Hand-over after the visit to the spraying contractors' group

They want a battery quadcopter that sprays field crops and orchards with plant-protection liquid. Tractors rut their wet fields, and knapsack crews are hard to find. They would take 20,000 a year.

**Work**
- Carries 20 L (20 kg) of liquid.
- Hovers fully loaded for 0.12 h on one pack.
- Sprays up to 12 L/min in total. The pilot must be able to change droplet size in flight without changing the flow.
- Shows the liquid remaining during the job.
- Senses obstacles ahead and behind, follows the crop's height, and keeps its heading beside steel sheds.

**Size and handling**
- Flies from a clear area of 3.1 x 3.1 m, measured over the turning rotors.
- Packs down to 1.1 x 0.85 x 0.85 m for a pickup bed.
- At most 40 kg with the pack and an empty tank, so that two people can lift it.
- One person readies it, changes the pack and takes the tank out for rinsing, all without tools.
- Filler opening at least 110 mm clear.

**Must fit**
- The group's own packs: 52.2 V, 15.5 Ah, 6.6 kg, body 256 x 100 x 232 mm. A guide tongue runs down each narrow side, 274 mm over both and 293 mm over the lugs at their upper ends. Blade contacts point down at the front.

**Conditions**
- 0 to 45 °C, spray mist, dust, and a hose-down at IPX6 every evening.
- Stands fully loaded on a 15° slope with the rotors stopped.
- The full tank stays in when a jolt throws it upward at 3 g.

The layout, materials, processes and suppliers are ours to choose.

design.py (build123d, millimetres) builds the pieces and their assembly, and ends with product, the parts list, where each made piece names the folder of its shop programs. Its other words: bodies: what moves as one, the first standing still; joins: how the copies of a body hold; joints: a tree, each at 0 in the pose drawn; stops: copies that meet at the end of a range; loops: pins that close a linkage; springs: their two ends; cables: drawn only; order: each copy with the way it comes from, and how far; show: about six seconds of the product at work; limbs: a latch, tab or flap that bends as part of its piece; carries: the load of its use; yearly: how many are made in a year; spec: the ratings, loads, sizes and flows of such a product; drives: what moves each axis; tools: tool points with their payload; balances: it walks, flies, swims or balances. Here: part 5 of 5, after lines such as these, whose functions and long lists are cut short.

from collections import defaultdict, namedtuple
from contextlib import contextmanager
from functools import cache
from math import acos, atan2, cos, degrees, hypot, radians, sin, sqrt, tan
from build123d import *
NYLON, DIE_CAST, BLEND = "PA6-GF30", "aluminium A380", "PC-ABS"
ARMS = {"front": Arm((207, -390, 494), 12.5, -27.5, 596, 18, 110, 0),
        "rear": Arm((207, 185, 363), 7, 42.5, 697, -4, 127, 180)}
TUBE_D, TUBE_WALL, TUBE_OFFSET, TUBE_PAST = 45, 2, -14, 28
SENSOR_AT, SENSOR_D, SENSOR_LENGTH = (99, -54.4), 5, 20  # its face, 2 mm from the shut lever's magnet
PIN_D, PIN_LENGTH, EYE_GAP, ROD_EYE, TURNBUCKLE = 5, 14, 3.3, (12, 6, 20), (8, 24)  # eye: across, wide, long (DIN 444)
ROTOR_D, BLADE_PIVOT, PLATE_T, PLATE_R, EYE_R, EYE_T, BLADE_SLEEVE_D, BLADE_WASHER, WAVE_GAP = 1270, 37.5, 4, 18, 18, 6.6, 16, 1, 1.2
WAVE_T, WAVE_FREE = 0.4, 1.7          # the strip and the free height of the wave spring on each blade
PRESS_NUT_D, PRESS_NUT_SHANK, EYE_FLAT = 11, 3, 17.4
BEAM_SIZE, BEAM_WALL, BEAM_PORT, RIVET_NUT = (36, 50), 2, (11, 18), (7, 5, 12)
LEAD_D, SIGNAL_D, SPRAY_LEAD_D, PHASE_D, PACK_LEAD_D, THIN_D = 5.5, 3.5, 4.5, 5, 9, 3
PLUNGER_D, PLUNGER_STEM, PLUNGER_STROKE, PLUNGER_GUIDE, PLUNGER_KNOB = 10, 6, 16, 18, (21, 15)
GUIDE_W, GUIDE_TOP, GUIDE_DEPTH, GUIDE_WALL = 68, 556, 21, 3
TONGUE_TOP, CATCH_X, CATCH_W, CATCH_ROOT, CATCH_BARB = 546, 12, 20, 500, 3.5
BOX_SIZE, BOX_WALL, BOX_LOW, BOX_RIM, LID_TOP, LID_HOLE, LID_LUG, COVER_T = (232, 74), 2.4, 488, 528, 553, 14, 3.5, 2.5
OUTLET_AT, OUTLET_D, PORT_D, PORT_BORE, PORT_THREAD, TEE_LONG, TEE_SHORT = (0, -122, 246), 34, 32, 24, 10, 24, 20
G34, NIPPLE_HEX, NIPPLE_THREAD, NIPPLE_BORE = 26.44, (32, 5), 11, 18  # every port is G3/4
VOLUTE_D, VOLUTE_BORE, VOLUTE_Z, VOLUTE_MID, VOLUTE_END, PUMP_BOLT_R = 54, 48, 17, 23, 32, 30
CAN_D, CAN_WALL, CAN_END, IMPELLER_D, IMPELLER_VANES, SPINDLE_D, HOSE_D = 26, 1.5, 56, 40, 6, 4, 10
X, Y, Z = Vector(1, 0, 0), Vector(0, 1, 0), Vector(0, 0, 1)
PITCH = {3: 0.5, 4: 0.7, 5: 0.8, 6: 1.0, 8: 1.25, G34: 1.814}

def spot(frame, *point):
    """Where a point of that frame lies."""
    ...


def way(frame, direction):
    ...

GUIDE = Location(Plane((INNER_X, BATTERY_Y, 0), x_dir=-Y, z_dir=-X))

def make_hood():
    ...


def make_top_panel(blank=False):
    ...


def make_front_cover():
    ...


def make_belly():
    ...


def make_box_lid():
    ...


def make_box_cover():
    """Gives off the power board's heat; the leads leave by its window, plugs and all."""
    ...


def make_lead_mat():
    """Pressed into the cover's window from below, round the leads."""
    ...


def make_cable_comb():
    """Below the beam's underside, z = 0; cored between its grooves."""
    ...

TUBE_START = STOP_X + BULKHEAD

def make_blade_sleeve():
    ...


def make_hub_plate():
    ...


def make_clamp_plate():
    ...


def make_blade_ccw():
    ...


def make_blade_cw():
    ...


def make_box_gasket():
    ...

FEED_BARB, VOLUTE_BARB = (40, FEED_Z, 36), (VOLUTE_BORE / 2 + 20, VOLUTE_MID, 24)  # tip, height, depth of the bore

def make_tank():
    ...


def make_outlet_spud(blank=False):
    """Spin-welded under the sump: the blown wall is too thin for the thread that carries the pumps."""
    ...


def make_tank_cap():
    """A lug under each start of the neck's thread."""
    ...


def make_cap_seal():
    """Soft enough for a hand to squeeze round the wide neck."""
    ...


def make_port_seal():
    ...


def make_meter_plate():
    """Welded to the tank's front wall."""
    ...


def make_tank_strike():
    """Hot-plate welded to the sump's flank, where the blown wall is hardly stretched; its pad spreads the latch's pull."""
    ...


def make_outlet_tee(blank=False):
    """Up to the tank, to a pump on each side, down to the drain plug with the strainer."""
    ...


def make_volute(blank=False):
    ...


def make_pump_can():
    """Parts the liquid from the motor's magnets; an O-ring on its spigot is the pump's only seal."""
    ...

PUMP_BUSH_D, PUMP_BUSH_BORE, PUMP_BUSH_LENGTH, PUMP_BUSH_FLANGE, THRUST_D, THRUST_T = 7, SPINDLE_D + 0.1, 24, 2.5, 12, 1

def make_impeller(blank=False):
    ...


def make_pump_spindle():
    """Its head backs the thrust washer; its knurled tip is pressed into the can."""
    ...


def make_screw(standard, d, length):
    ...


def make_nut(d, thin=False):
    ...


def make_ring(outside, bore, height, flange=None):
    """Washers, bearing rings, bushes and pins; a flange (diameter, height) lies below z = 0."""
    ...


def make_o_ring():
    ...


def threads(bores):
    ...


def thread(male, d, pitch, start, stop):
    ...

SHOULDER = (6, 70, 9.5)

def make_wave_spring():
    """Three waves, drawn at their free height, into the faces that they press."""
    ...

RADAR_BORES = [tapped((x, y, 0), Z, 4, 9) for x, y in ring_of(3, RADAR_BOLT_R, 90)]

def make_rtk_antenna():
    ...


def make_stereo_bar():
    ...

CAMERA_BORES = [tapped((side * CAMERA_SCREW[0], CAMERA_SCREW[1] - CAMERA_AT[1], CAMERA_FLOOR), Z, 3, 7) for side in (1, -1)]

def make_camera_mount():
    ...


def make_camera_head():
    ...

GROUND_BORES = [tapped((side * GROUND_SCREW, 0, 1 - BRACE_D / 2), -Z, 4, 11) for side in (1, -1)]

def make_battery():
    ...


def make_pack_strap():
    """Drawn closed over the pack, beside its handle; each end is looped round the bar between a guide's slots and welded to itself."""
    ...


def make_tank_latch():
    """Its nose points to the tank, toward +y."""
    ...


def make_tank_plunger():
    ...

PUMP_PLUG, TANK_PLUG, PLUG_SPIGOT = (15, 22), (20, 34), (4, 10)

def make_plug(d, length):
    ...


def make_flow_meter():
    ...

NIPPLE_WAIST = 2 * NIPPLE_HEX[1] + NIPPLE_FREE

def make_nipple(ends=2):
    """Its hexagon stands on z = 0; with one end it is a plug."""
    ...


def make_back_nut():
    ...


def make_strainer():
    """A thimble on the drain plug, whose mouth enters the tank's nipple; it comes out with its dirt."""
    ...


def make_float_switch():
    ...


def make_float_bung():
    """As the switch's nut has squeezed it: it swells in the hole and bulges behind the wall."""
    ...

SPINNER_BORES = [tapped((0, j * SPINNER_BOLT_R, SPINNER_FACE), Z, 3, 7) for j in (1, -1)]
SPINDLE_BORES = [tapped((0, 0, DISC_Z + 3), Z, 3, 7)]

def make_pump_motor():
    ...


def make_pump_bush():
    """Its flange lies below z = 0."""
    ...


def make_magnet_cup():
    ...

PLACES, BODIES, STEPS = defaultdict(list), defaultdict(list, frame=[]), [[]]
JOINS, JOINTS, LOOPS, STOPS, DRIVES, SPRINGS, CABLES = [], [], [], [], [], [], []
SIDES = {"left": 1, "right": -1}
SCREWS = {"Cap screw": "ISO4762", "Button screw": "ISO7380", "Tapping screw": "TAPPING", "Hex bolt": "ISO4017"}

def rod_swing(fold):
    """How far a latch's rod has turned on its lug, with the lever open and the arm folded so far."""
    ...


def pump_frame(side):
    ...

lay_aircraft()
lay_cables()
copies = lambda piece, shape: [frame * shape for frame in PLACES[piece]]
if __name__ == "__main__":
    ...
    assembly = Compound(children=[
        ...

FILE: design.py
        *copies("Box cover", make_box_cover()),  # Box cover
        *copies("Box gasket", make_box_gasket()),  # Box gasket
        *copies("Lead mat", make_lead_mat()),  # Lead mat
        *copies("Box lid", make_box_lid()),  # Box lid
        *copies("Lid grommet", make_ring(LID_HOLE + 1.2, THIN_D, BOX_WALL + 1, (LID_HOLE + 3.5, 1.5))),  # Lid grommet
        *copies("Membrane vent", make_ring(LID_HOLE + 0.4, 0, BOX_WALL + 1, (LID_HOLE + 4, 4))),  # Membrane vent
        *copies("Cable comb", make_cable_comb()),  # Cable comb
        *copies("Hood", make_hood()),  # Hood
        *copies("RTK antenna", make_rtk_antenna()),  # RTK antenna
        *copies("Thin nut M12", make_nut(12, thin=True)),  # Thin nut M12
        *copies("Top panel", make_top_panel()),  # Top panel
        *copies("Stereo bar", make_stereo_bar()),  # Stereo bar
        *copies("Tapping screw 2.9x25", make_screw("TAPPING", 2.9, 25)),  # Tapping screw 2.9x25
        *copies("Tapping screw 3.5x13", make_screw("TAPPING", 3.5, 13)),  # Tapping screw 3.5x13
        *copies("Belly", make_belly()),  # Belly
        *copies("Camera mount", make_camera_mount()),  # Camera mount
        *copies("Camera head", make_camera_head()),  # Camera head
        *copies("Front cover", make_front_cover()),  # Front cover
        *copies("Tank latch", make_tank_latch()),  # Tank latch
        *copies("Tank plunger", make_tank_plunger()),  # Tank plunger
        *copies("Tank", make_tank()),  # Tank
        *copies("Tank strike", make_tank_strike()),  # Tank strike
        *copies("Outlet spud", make_outlet_spud()),  # Outlet spud
        *copies("Float switch", make_float_switch()),  # Float switch
        *copies("Float bung", make_float_bung()),  # Float bung
        *copies("Meter plate", make_meter_plate()),  # Meter plate
        *copies("Flow meter", make_flow_meter()),  # Flow meter
        *copies("Port seal", make_port_seal()),  # Port seal
        *copies("Nipple", make_nipple()),  # Nipple
        *copies("Back nut", make_back_nut()),  # Back nut
        *copies("Pump plug", make_plug(*PUMP_PLUG)),  # Pump plug
        *copies("Tank plug", make_plug(*TANK_PLUG)),  # Tank plug
        *copies("Strainer", make_strainer()),  # Strainer
        *copies("Outlet tee", make_outlet_tee()),  # Outlet tee
        *copies("Drain plug", make_nipple(1)),  # Drain plug
        *copies("Pump can", make_pump_can()),  # Pump can
        *copies("Pump O-ring", make_o_ring()),  # Pump O-ring
        *copies("Impeller", make_impeller()),  # Impeller
        *copies("Impeller magnet", make_ring(21, 10.06, 13)),  # Impeller magnet
        *copies("Pump bush", make_pump_bush()),  # Pump bush
        *copies("Pump spindle", make_pump_spindle()),  # Pump spindle
        *copies("Thrust washer", make_ring(THRUST_D, PUMP_BUSH_BORE, THRUST_T)),  # Thrust washer
        *copies("Volute", make_volute()),  # Volute
        *copies("Pump motor", make_pump_motor()),  # Pump motor
        *copies("Magnet cup", make_magnet_cup()),  # Magnet cup
        *copies("Tapping screw 3.5x16", make_screw("TAPPING", 3.5, 16)),  # Tapping screw 3.5x16
        *copies("Tank cap", make_tank_cap()),  # Tank cap
        *copies("Cap seal", make_cap_seal()),  # Cap seal
        *copies("Vent valve", make_ring(12, 4, 12, (24, 9))),  # Vent valve
        *copies("Hub plate", make_hub_plate()),  # Hub plate
        *copies("Press nut", make_ring(PRESS_NUT_D + 0.08, 8, PRESS_NUT_SHANK, (16, 5))),  # Press nut
        *copies("Cap screw M5x12", make_screw("ISO4762", 5, 12)),  # Cap screw M5x12
        *copies("Blade sleeve", make_blade_sleeve()),  # Blade sleeve
        *copies("Blade washer", make_ring(32, BLADE_SLEEVE_D + 0.2, BLADE_WASHER)),  # Blade washer
        *copies("Blade CW", make_blade_cw()),  # Blade CW
        *copies("Wave spring", make_wave_spring()),  # Wave spring
        *copies("Clamp plate", make_clamp_plate()),  # Clamp plate
        *copies("Washer M8", make_ring(16, 8.4, 1.6)),  # Washer M8
        *copies("Hex bolt M8x25", make_screw("ISO4017", 8, 25)),  # Hex bolt M8x25
        *copies("Blade CCW", make_blade_ccw()),  # Blade CCW
        *copies("Battery", make_battery()),  # Battery
        *copies("Pack strap", make_pack_strap()),  # Pack strap
    ])


def made(folder, material, finish, **more):
    return {"folder": folder, "material": material, "finish": finish, **more}


def bought(name, finish, grams, material="aluminium 6061-T6", **more):
    return {"bought": name, "finish": finish, "material": material, "grams": grams, **more}


NUTTED = ("Button screw M4x30", "Button screw M4x35", "Cap screw M4x16", "Cap screw M4x40",
          "Button screw M5x40", "Button screw M5x60", "Button screw M6x40", "Button screw M8x80")


def fastener(piece):
    """A screw that no lock nut holds has a locking patch (DIN 267-27) against the rotors' shaking."""
    kind, _, size = piece.rpartition(" ")
    patch = " with locking patch" * (kind in SCREWS and kind != "Tapping screw" and piece not in NUTTED)
    grade = ", A4-80" * (piece == "Cap screw M6x20")  # these hold the hinge seats to the beams
    return {"bought": {**SCREWS, "Lock nut": "ISO10511", "Thin nut": "ISO4035"}[kind] + " " + size + patch + grade, "finish": "stainless steel"}


BLACK, BLACK_PAINT, GREY, PALE, SILVER = "#1e1f21 plastic", "#1e1f21 paint", "#6b7682 plastic", "#c9cbc8 plastic", "#b9bcbf paint"
PIPE_ENDS = [thread(True, G34, PITCH[G34], (0, 0, low), (0, 0, high)) for low, high in ((-NIPPLE_THREAD, 0), (NIPPLE_HEX[1], NIPPLE_WAIST + NIPPLE_THREAD))]
DISC_MOTOR, PUMP_MOTOR = "sealed brushless disc motor 52 V 200 W with driver, IP67", "sealed brushless pump motor 52 V 120 W with driver and magnet coupling, IP67"
CAMERA, MOTOR = "Ethernet pilot camera with tilt motor 12 V 3 W", "frameless brushless motor, stator and magnet rotor, 100 x 28, 59 rpm/V, 52 V 4600 W"
FLOAT_SWITCH = "side-entry float switch with compression bung"
TANK_LATCH = f"flanged indexing plunger with rest position, plastic knob and sealed switch that closes with the pin fully out, pin {PLUNGER_D}, stroke {PLUNGER_STROKE}, 8 to 25 N"
STOWED = {joint: angle for j in JOINTS for joint, angle in j.get("after", {}).items()}
RUNNING = {d["joint"]: 1 for d in DRIVES if "camera" not in d["joint"]} | {"left front rotor": -1, "right rear rotor": -1}

product = {
    "name": "Crop-spraying quadcopter, 20 L",
    "yearly": 20000,
    "pieces": {
        "Hood": made("hood", BLEND, GREY), "Top panel": made("top_panel", BLEND, GREY),
        "Front cover": made("front_cover", BLEND, GREY), "Belly": made("belly", BLEND, GREY),
        "Deck": made("deck", NYLON, BLACK), "Radome": made("radome", "ASA", GREY),
        **{f"{end.title()} seat {hand}": made(f"{end}_seat_{hand}", DIE_CAST, BLACK_PAINT) for end in ARMS for hand in SIDES},
        "Cross beam": made("cross_beam", "aluminium 6061-T6", BLACK_PAINT), "Rail": made("rail", "aluminium 6063-T6", BLACK_PAINT),
        "Guide left": made("guide_left", NYLON, BLACK), "Guide right": made("guide_right", NYLON, BLACK),
        "Front clip": made("front_clip", NYLON, BLACK), "Rear clip": made("rear_clip", NYLON, BLACK),
        "Skid": made("skid", "aluminium 6061-T6", BLACK_PAINT),
        "Front brace": made("front_brace", "aluminium 6061-T6", BLACK_PAINT), "Rear brace": made("rear_brace", "aluminium 6061-T6", BLACK_PAINT),
        "Leg cap": made("leg_cap", NYLON, BLACK), "Foot": made("foot", "PA6", BLACK),
        "Brace tee A": made("brace_tee_a", NYLON, BLACK), "Brace tee B": made("brace_tee_b", NYLON, BLACK),
        "Radar bracket": made("radar_bracket", NYLON, BLACK),
        "Arm root": made("arm_root", DIE_CAST, BLACK_PAINT), "Lever": made("lever", DIE_CAST, BLACK_PAINT), "Hook": made("hook", NYLON, BLACK),
        "Hook spring": made("hook_spring", "stainless steel 304", "stainless steel"), "Cable comb": made("cable_comb", NYLON, BLACK),
        "Pivot sleeve": made("pivot_sleeve", "stainless steel 303", "stainless steel"),
        "Blade sleeve": made("blade_sleeve", "stainless steel 303", "stainless steel"),
        "Bearing spacer": made("bearing_spacer", "aluminium 6061-T6", "aluminium"),
        "Motor seat": made("motor_seat", NYLON, BLACK), "Motor guard": made("motor_guard", "PA6", "#2c2e30 plastic"),
        "Motor base": made("motor_base", DIE_CAST, "aluminium"), "Motor bell": made("motor_bell", DIE_CAST, SILVER),
        "Motor shaft": made("motor_shaft", "stainless steel 420", "stainless steel"),
        "Fan cap": made("fan_cap", NYLON, PALE), "Hub plate": made("hub_plate", "aluminium 6061-T6", "aluminium"),
        "Clamp plate": made("clamp_plate", "aluminium 6061-T6", "aluminium"),
        "Blade CW": made("blade_cw", NYLON, "#3a3b3c plastic"), "Blade CCW": made("blade_ccw", NYLON, "#3a3b3c plastic"),
        "Controller tray": made("controller_tray", NYLON + " V0", BLACK), "Controller saddle": made("controller_saddle", NYLON, BLACK),
        "Controller sink": made("controller_sink", DIE_CAST, "#34373a paint"), "Lamp lens": made("lamp_lens", "PC", "clear"),
        "Case gasket": made("case_gasket", "foam", "black rubber"), "Lead seal": made("lead_seal", "TPE", "black rubber"),
        "Phase seal": made("phase_seal", "TPE", "black rubber"), "Lead mat": made("lead_mat", "TPE", "black rubber"),
        "Box lid": made("box_lid", NYLON, BLACK), "Box cover": made("box_cover", DIE_CAST, BLACK_PAINT), "Box gasket": made("box_gasket", "foam", "black rubber"),
        **{f"{kind} board": made(f"{kind.lower()}_board", "FR4", "green") for kind in ("Controller", "Power", "Flight", "Spray")},
        "Stalk": made("stalk", NYLON, BLACK), "Pod half A": made("pod_half_a", NYLON, BLACK), "Pod half B": made("pod_half_b", NYLON, BLACK),
        "Feed ring": made("feed_ring", "PP", "#e8641e plastic"),
        "Spray disc": made("spray_disc", "PBT-GF30", BLACK), "Disc cone": made("disc_cone", "PBT-GF30", BLACK),
        "Tank": made("tank", "HDPE", "#dedcdc plastic"), "Tank cap": made("tank_cap", "copolyester", "#55585c plastic"),
        "Cap seal": made("cap_seal", "foam", "black rubber"), "Port seal": made("port_seal", "rubber FKM", "black rubber"),
        "Meter plate": made("meter_plate", "HDPE", "#dedcdc plastic"), "Tank strike": made("tank_strike", "HDPE", "#dedcdc plastic"),
        "Outlet spud": made("outlet_spud", "HDPE", "#dedcdc plastic"), "Pump spindle": made("pump_spindle", "stainless steel 316", "stainless steel"),
        "Outlet tee": made("outlet_tee", "PP", BLACK), "Volute": made("volute", "PP", BLACK),
        "Pump can": made("pump_can", "PP-GF30", BLACK), "Impeller": made("impeller", "PPS-GF40", BLACK),

        **{f"Tube {hand} {end}": bought(f"carbon-fibre tube {TUBE_D} x {TUBE_D - 2 * TUBE_WALL} x {arm.length + TUBE_PAST - TUBE_START}, drilled {hand}",
                                        "#26282a paint", round(0.42 * arm.length), "carbon fibre")
           for end, arm in ARMS.items() for hand in SIDES},
        "Stator": bought(MOTOR, "copper", 880, "electrical steel M270-35A"), "Magnet ring": bought(MOTOR, "steel", 380, "mild steel S235"),
        "Bearing outer ring": {"bought": "BEARING 6902"}, "Bearing inner ring": {"bought": "BEARING 6902"},
        "Retaining washer": bought("DIN 6340 washer M6, hardened", "stainless steel", 4.6, "stainless steel 420"),
        "Washer M8": {"bought": "ISO7089 M8"}, "Washer M6": {"bought": "ISO7089 M6"}, "Washer M5": {"bought": "ISO7089 M5"},

        "Dowel sleeve": bought("dowel sleeve 8 x 6.2 x 28.9", "stainless steel", 4.5, "stainless steel 304"),
        "Limiter": bought("compression limiter 9 x 6.2 x 53.9", "aluminium", 5, "aluminium 7075-T6"),
        "Stator pin": {"bought": "ISO2338 4x16"},
        "Shim": bought("DIN 988 shim 6 x 12 x 1", "stainless steel", 0.7, "stainless steel 304"),
        "Wave spring": bought(f"wave spring washer 17 x 28 x {WAVE_T}, three waves, free height {WAVE_FREE}",
                              "stainless steel", 1, "stainless spring steel 301", flexible=True),
        "Blade washer": bought("PTFE washer 16.2 x 32 x 1", "white plastic", 1, "PTFE"),
        "Press nut": bought("flanged press-in nut M8", "stainless steel", 8, "stainless steel 304",
                            threads=[thread(False, 8, 1.25, (0, 0, -5), (0, 0, PRESS_NUT_SHANK))]),
        "Rivet nut": bought("blind rivet nut M5, flush head", "stainless steel", 2, "stainless steel 304",
                            threads=[thread(False, 5, 0.8, (0, 0, 0), (0, 0, RIVET_NUT[2]))]),
        "Grommet": bought("open grommet for a 23 mm hole", "black rubber", 2, "rubber EPDM"),
        "Harness grommet": bought("open grommet for a 26 mm hole", "black rubber", 2, "rubber EPDM"),
        "Lid grommet": bought("slit sealing grommet for a 14 mm hole and a 3 mm lead", "black rubber", 1, "rubber EPDM"),
        "Membrane vent": bought("push-in pressure vent with PTFE membrane, for a 14 mm hole, IP67", "black rubber", 1.5, "TPE"),
        "Board damper": bought("half of a two-part silicone damping grommet with sleeve, for a 4.3 mm hole", "grey rubber", 0.15, "silicone"),
        "Cable tie": bought("cable tie 4.8 x 200", BLACK, 1, "PA6", flexible=True),
        "Pack strap": bought("webbing strap 16 x 1.5 with hand-closed buckle, 250 N", BLACK, 25, "PA6", flexible=True),
        # The hoses are listed among the cables; the stretch of each that lies on a tail is this piece
        "Hose end": bought("spray hose 7 x 10", "#3a3d40 rubber", 1, "rubber FKM"),
        "Hose clip": bought("ear hose clamp 11.3", "stainless steel", 0.7, "stainless steel 304"),
        "Pivot bush": bought("flanged bronze bush 12 x 14 x 7 with graphite pockets", "bronze", 4, "phosphor bronze"),
        "Lever bush": bought("flanged plain bush 6 x 7 x 4.5, fibre-filled polyamide, 80 MPa", "black plastic", 0.2, NYLON),
        "Latch pin": bought("pin 5 x 14 with a knurled end", "stainless steel", 2, "stainless steel 420"),
        "Shoulder screw": bought("ISO 7379 shoulder screw 6 x 70, M5", "stainless steel", 19, "stainless steel 304",
                                 threads=[thread(True, 5, 0.8, (0, 0, -SHOULDER[1]), (0, 0, -SHOULDER[1] - SHOULDER[2]))]),
        **{piece: bought(f"DIN 444 {piece.lower()} M5x20, 8.8, zinc-flake coated, with locking patch", "zinc steel", 6, "bolt steel 23MnB4",
                         threads=[thread(True, 5, 0.8, (7, 0, 0), (ROD_EYE[2], 0, 0))]) for piece in ("Eye bolt", "Eye bolt left-hand")},
        "Turnbuckle": bought("hexagon turnbuckle nut M5 x 24, right and left", "stainless steel", 7,
                             "stainless steel 304", threads=[thread(False, 5, 0.8, (0, 0, 0), (0, 0, TURNBUCKLE[1]))]),
        "Lock magnet": {"bought": "MAGNET 6x3"},
        "Lock sensor": bought("potted Hall switch M5 x 20, 3.3 V", "stainless steel", 4, "stainless steel 303",
                              threads=[thread(True, SENSOR_D, PITCH[SENSOR_D], (0, 0, 0), (0, 0, SENSOR_LENGTH))]),
        "Bumper": bought("push-in rubber bumper 10 x 3.5, for a 4 mm hole", "black rubber", 0.4, "rubber EPDM"),
        "Thermal pad": bought("thermal gap pad 76 x 58 x 2.5", "grey rubber", 27, "silicone"),
        "Radar": bought("phased-array radar 12 V 15 W", "#3b3f44 paint", 430, threads=threads(RADAR_BORES)),
        "RTK antenna": bought("helical RTK antenna, M12 stud", GREY, 35, "ASA", threads=[thread(True, 12, 1.75, (0, 0, 0), (0, 0, -12))]),
        "Stereo bar": bought("stereo camera 12 V 3 W", "#2a2c2e paint", 90),
        "Ground sensor": bought("downward ranging sensor 12 V 3 W", BLACK, 110, "PC", threads=threads(GROUND_BORES)),
        "Camera mount": bought(CAMERA, BLACK, 45, "PC", threads=threads(CAMERA_BORES)), "Camera head": bought(CAMERA, BLACK, 30, "PC"),
        "Radio": bought("radio and video link with Ethernet camera port and dual RTK receiver 12 V 8 W", "aluminium", 70), "Floodlight": bought("LED floodlight 12 V 18 W", BLACK_PAINT, 110),
        "Battery": bought("lithium battery pack 52.2 V 15.5 Ah with fuse, protection, thermistor, precharge and switch", "#4a4e52 plastic", 6600, "PC"),
        "Battery socket": bought("floating blade battery socket 80 V 200 A, 400 A for 30 s", BLACK, 180, "PBT-GF30"),
        "Socket isolator": bought("half of a two-part rubber isolator with steel sleeve, M5, for a 10 mm hole", "black rubber", 1, "rubber EPDM"),
        "Load cell": bought("load cell 20 kg with saddle", BLACK_PAINT, 45),
        "Tank latch": bought(TANK_LATCH, BLACK_PAINT, 32), "Tank plunger": bought(TANK_LATCH, BLACK, 31, "stainless steel 303"),
        "Shut-off valve": bought("solenoid valve 12 V 4 W, 7 mm bore, push-in ports for 10 mm hose", BLACK, 70, "PP"),
        "Flow meter": bought("two-channel magnetic flow meter 12 V, 0 to 12 L/min, push-in ports for 10 mm hose", BLACK, 110, "PP"),
        "Nipple": bought("PP hex nipple G3/4 with one long thread", BLACK, 14, "PP", threads=PIPE_ENDS),
        "Back nut": bought("PP back nut G3/4 with PTFE thread seal", BLACK, 3, "PP", threads=[thread(False, G34, PITCH[G34], (0, 0, 0), (0, 0, NIPPLE_HEX[1]))]),
        "Pump plug": bought("sealed three-pole plug 60 V 6 A, IP67", BLACK, 9, "PBT-GF30"),
        "Tank plug": bought("sealed six-pole plug, IP67", "#e8641e plastic", 12, "PBT-GF30"),
        "Drain plug": bought("PP plug G3/4", BLACK, 10, "PP", threads=PIPE_ENDS[:1]),
        "Strainer": bought("push-in thimble strainer 17 x 34, 50 mesh", "stainless steel", 4, "PP"),
        "Float switch": bought(FLOAT_SWITCH, BLACK, 17, "PP"), "Float bung": bought(FLOAT_SWITCH, "black rubber", 4, "rubber FKM"),
        "Vent valve": bought("tank vent valve M12", BLACK, 4, "PP", threads=[thread(True, 12, 1.75, (0, 0, 0), (0, 0, 12))]),
        "Disc motor": bought(DISC_MOTOR, BLACK_PAINT, 180, threads=threads(SPINNER_BORES)),
        "Disc shaft": bought(DISC_MOTOR, "stainless steel", 14, "stainless steel 316", threads=threads(SPINDLE_BORES)),
        "Pump motor": bought(PUMP_MOTOR, BLACK_PAINT, 190), "Magnet cup": bought(PUMP_MOTOR, "steel", 70, "stainless steel 430"),
        "Impeller magnet": bought("encapsulated four-pole neodymium ring magnet 21 x 10 x 13", "black plastic", 23, "neodymium"),
        "Pump bush": bought(f"flanged carbon-graphite pump bush {SPINDLE_D} x {PUMP_BUSH_D} x {PUMP_BUSH_LENGTH}, flange {THRUST_D}", BLACK, 1.4, "graphite"),
        "Thrust washer": bought(f"lapped alumina thrust washer {SPINDLE_D} x {THRUST_D} x {THRUST_T}", "white plastic", 0.4, "ceramic Al2O3"),
        "Pump O-ring": {"bought": "ORING 44x2", "material": "rubber FKM"},
        **{piece: fastener(piece) for piece in PLACES if piece.rpartition(" ")[0] in (*SCREWS, "Lock nut", "Thin nut")},
    },
    "bodies": BODIES, "joins": JOINS, "joints": JOINTS, "loops": LOOPS, "stops": STOPS, "springs": SPRINGS, "drives": DRIVES, "order": STEPS[0],
    "limbs": [{"name": "battery catch", "of": "Guide left-1",
               "box": [[CATCH_X - CATCH_W / 2 - 1, CATCH_ROOT + 1, -1], [CATCH_X + CATCH_W / 2 + 1, GUIDE_TOP + 14, 8]],
               "at": tuple(spot(GUIDE, CATCH_X, CATCH_ROOT + 1, GUIDE_WALL / 2)), "axis": tuple(way(GUIDE, -X)), "range": [0, 4.5]}],
    # Pack, 52.2 V, 110 A in loaded hover and 365 A for seconds (4 x 88 A and the spray): a 400 A socket, two 25 mm2 leads, two 250 A power elements a pole.
    #   The pack's own switch is the stop; the radio disarms the motors.
    # +12V_FLIGHT, 100 V 1 A converter: flight board and radio, 0.8 A, which fall back on +12V_NOSE through a diode. No lead of this rail leaves the nose.
    # +12V, 75 V 8 A converter: spray board and, each behind its own fuse, rear radar, ground sensor, the side looms, the tank lead,
    #   +12V_NOSE (front radar, stereo bar and camera, by way of the flight board) and +12V_LAMPS (two floodlights, switched on the power board).
    #   Each board makes its own 3.3 V.
    # Rotor motors, 28 A each in hover and limited to 88 A and 2,600 rpm: a controller board on each arm, fed from the power board by two 6 mm2 leads through heel and tube,
    #   on M5 screw terminals at both ends, like the three phase leads; sensorless. Its signal lead has the motor bus (CAN, throttles only) and a PWM line in reserve.
    # Arm locks: a Hall switch in each arm root, on 3.3 V from that arm's controller, which reports it over the motor bus.
    # Disc motors and pump motors, 4 A and 2.5 A: their own drivers, on a three-core lead each (pack behind a 10 A fuse a side, ground, PWM from the spray board).
    # Load cells and valves (switched by the spray board): the side looms along the rails, to the power board and on to the spray board.
    # Tank latches' switches: a branch of each rear load cell's lead; the spray board reports them to the flight board, which holds the motors until both are closed and all four load cells bear weight.
    # Radars, ground sensor, stereo bar and spray board: the sensor bus (CAN). Camera: power and Ethernet from the radio. RTK antennas: coaxial leads to the radio.
    # Flow meter and float switch: the tank lead, to the spray board. It and the two pump leads end in sealed plugs, so that the tank lifts out.
    # The four looms between the boards, the tank lead and the flight board's debug socket each have a pin count that no neighbour has.
    # No brakes, no encoders; each motor's fan is part of its rotor. The three boards of the nose lie in a gasketed box with sealed lead ways and a membrane vent.
    "cables": CABLES,
    "balances": True,
    "tools": [{"on": "Tank-1", "at": [0, -20, 480], "payload_kg": 20}],
    "carries": [{"on": ["Tank-1"], "newtons": 245}],
    "show": [{"move": {joint: 720 * sense for joint, sense in RUNNING.items()} | {"camera tilt": 80}, "seconds": 2.5, "steady": True},
             {"move": {joint: angle + 720 * RUNNING.get(joint, 0) for joint, angle in STOWED.items()} | {"camera tilt": 0}, "seconds": 1.2},
             *({"move": {f"{hand} {end} rod": rod_swing(ARMS[end].fold) for hand in SIDES}, "seconds": 1.3} for end in ("rear", "front"))],
    "spec": {"grams": 32000, "volts": 52.2, "watts": 5900, "run_hours": 0.12,
             "flows": [{"of": "water", "bar": 0.1, "in": tuple(Vector(OUTLET_AT) + Z * 80),
                        "out": tuple(spot(pump_frame(side), VOLUTE_BARB[0] - 3, 0, VOLUTE_MID)), "bore": 5} for side in SIDES.values()],
             "loads": [{"on": f"Motor base-{k}", "newtons": 300, "way": [0, 0, 1]} for k in range(1, 5)]  # a rotor's peak thrust
             + [{"in": "Volute-1", "bar": 2}]},
}
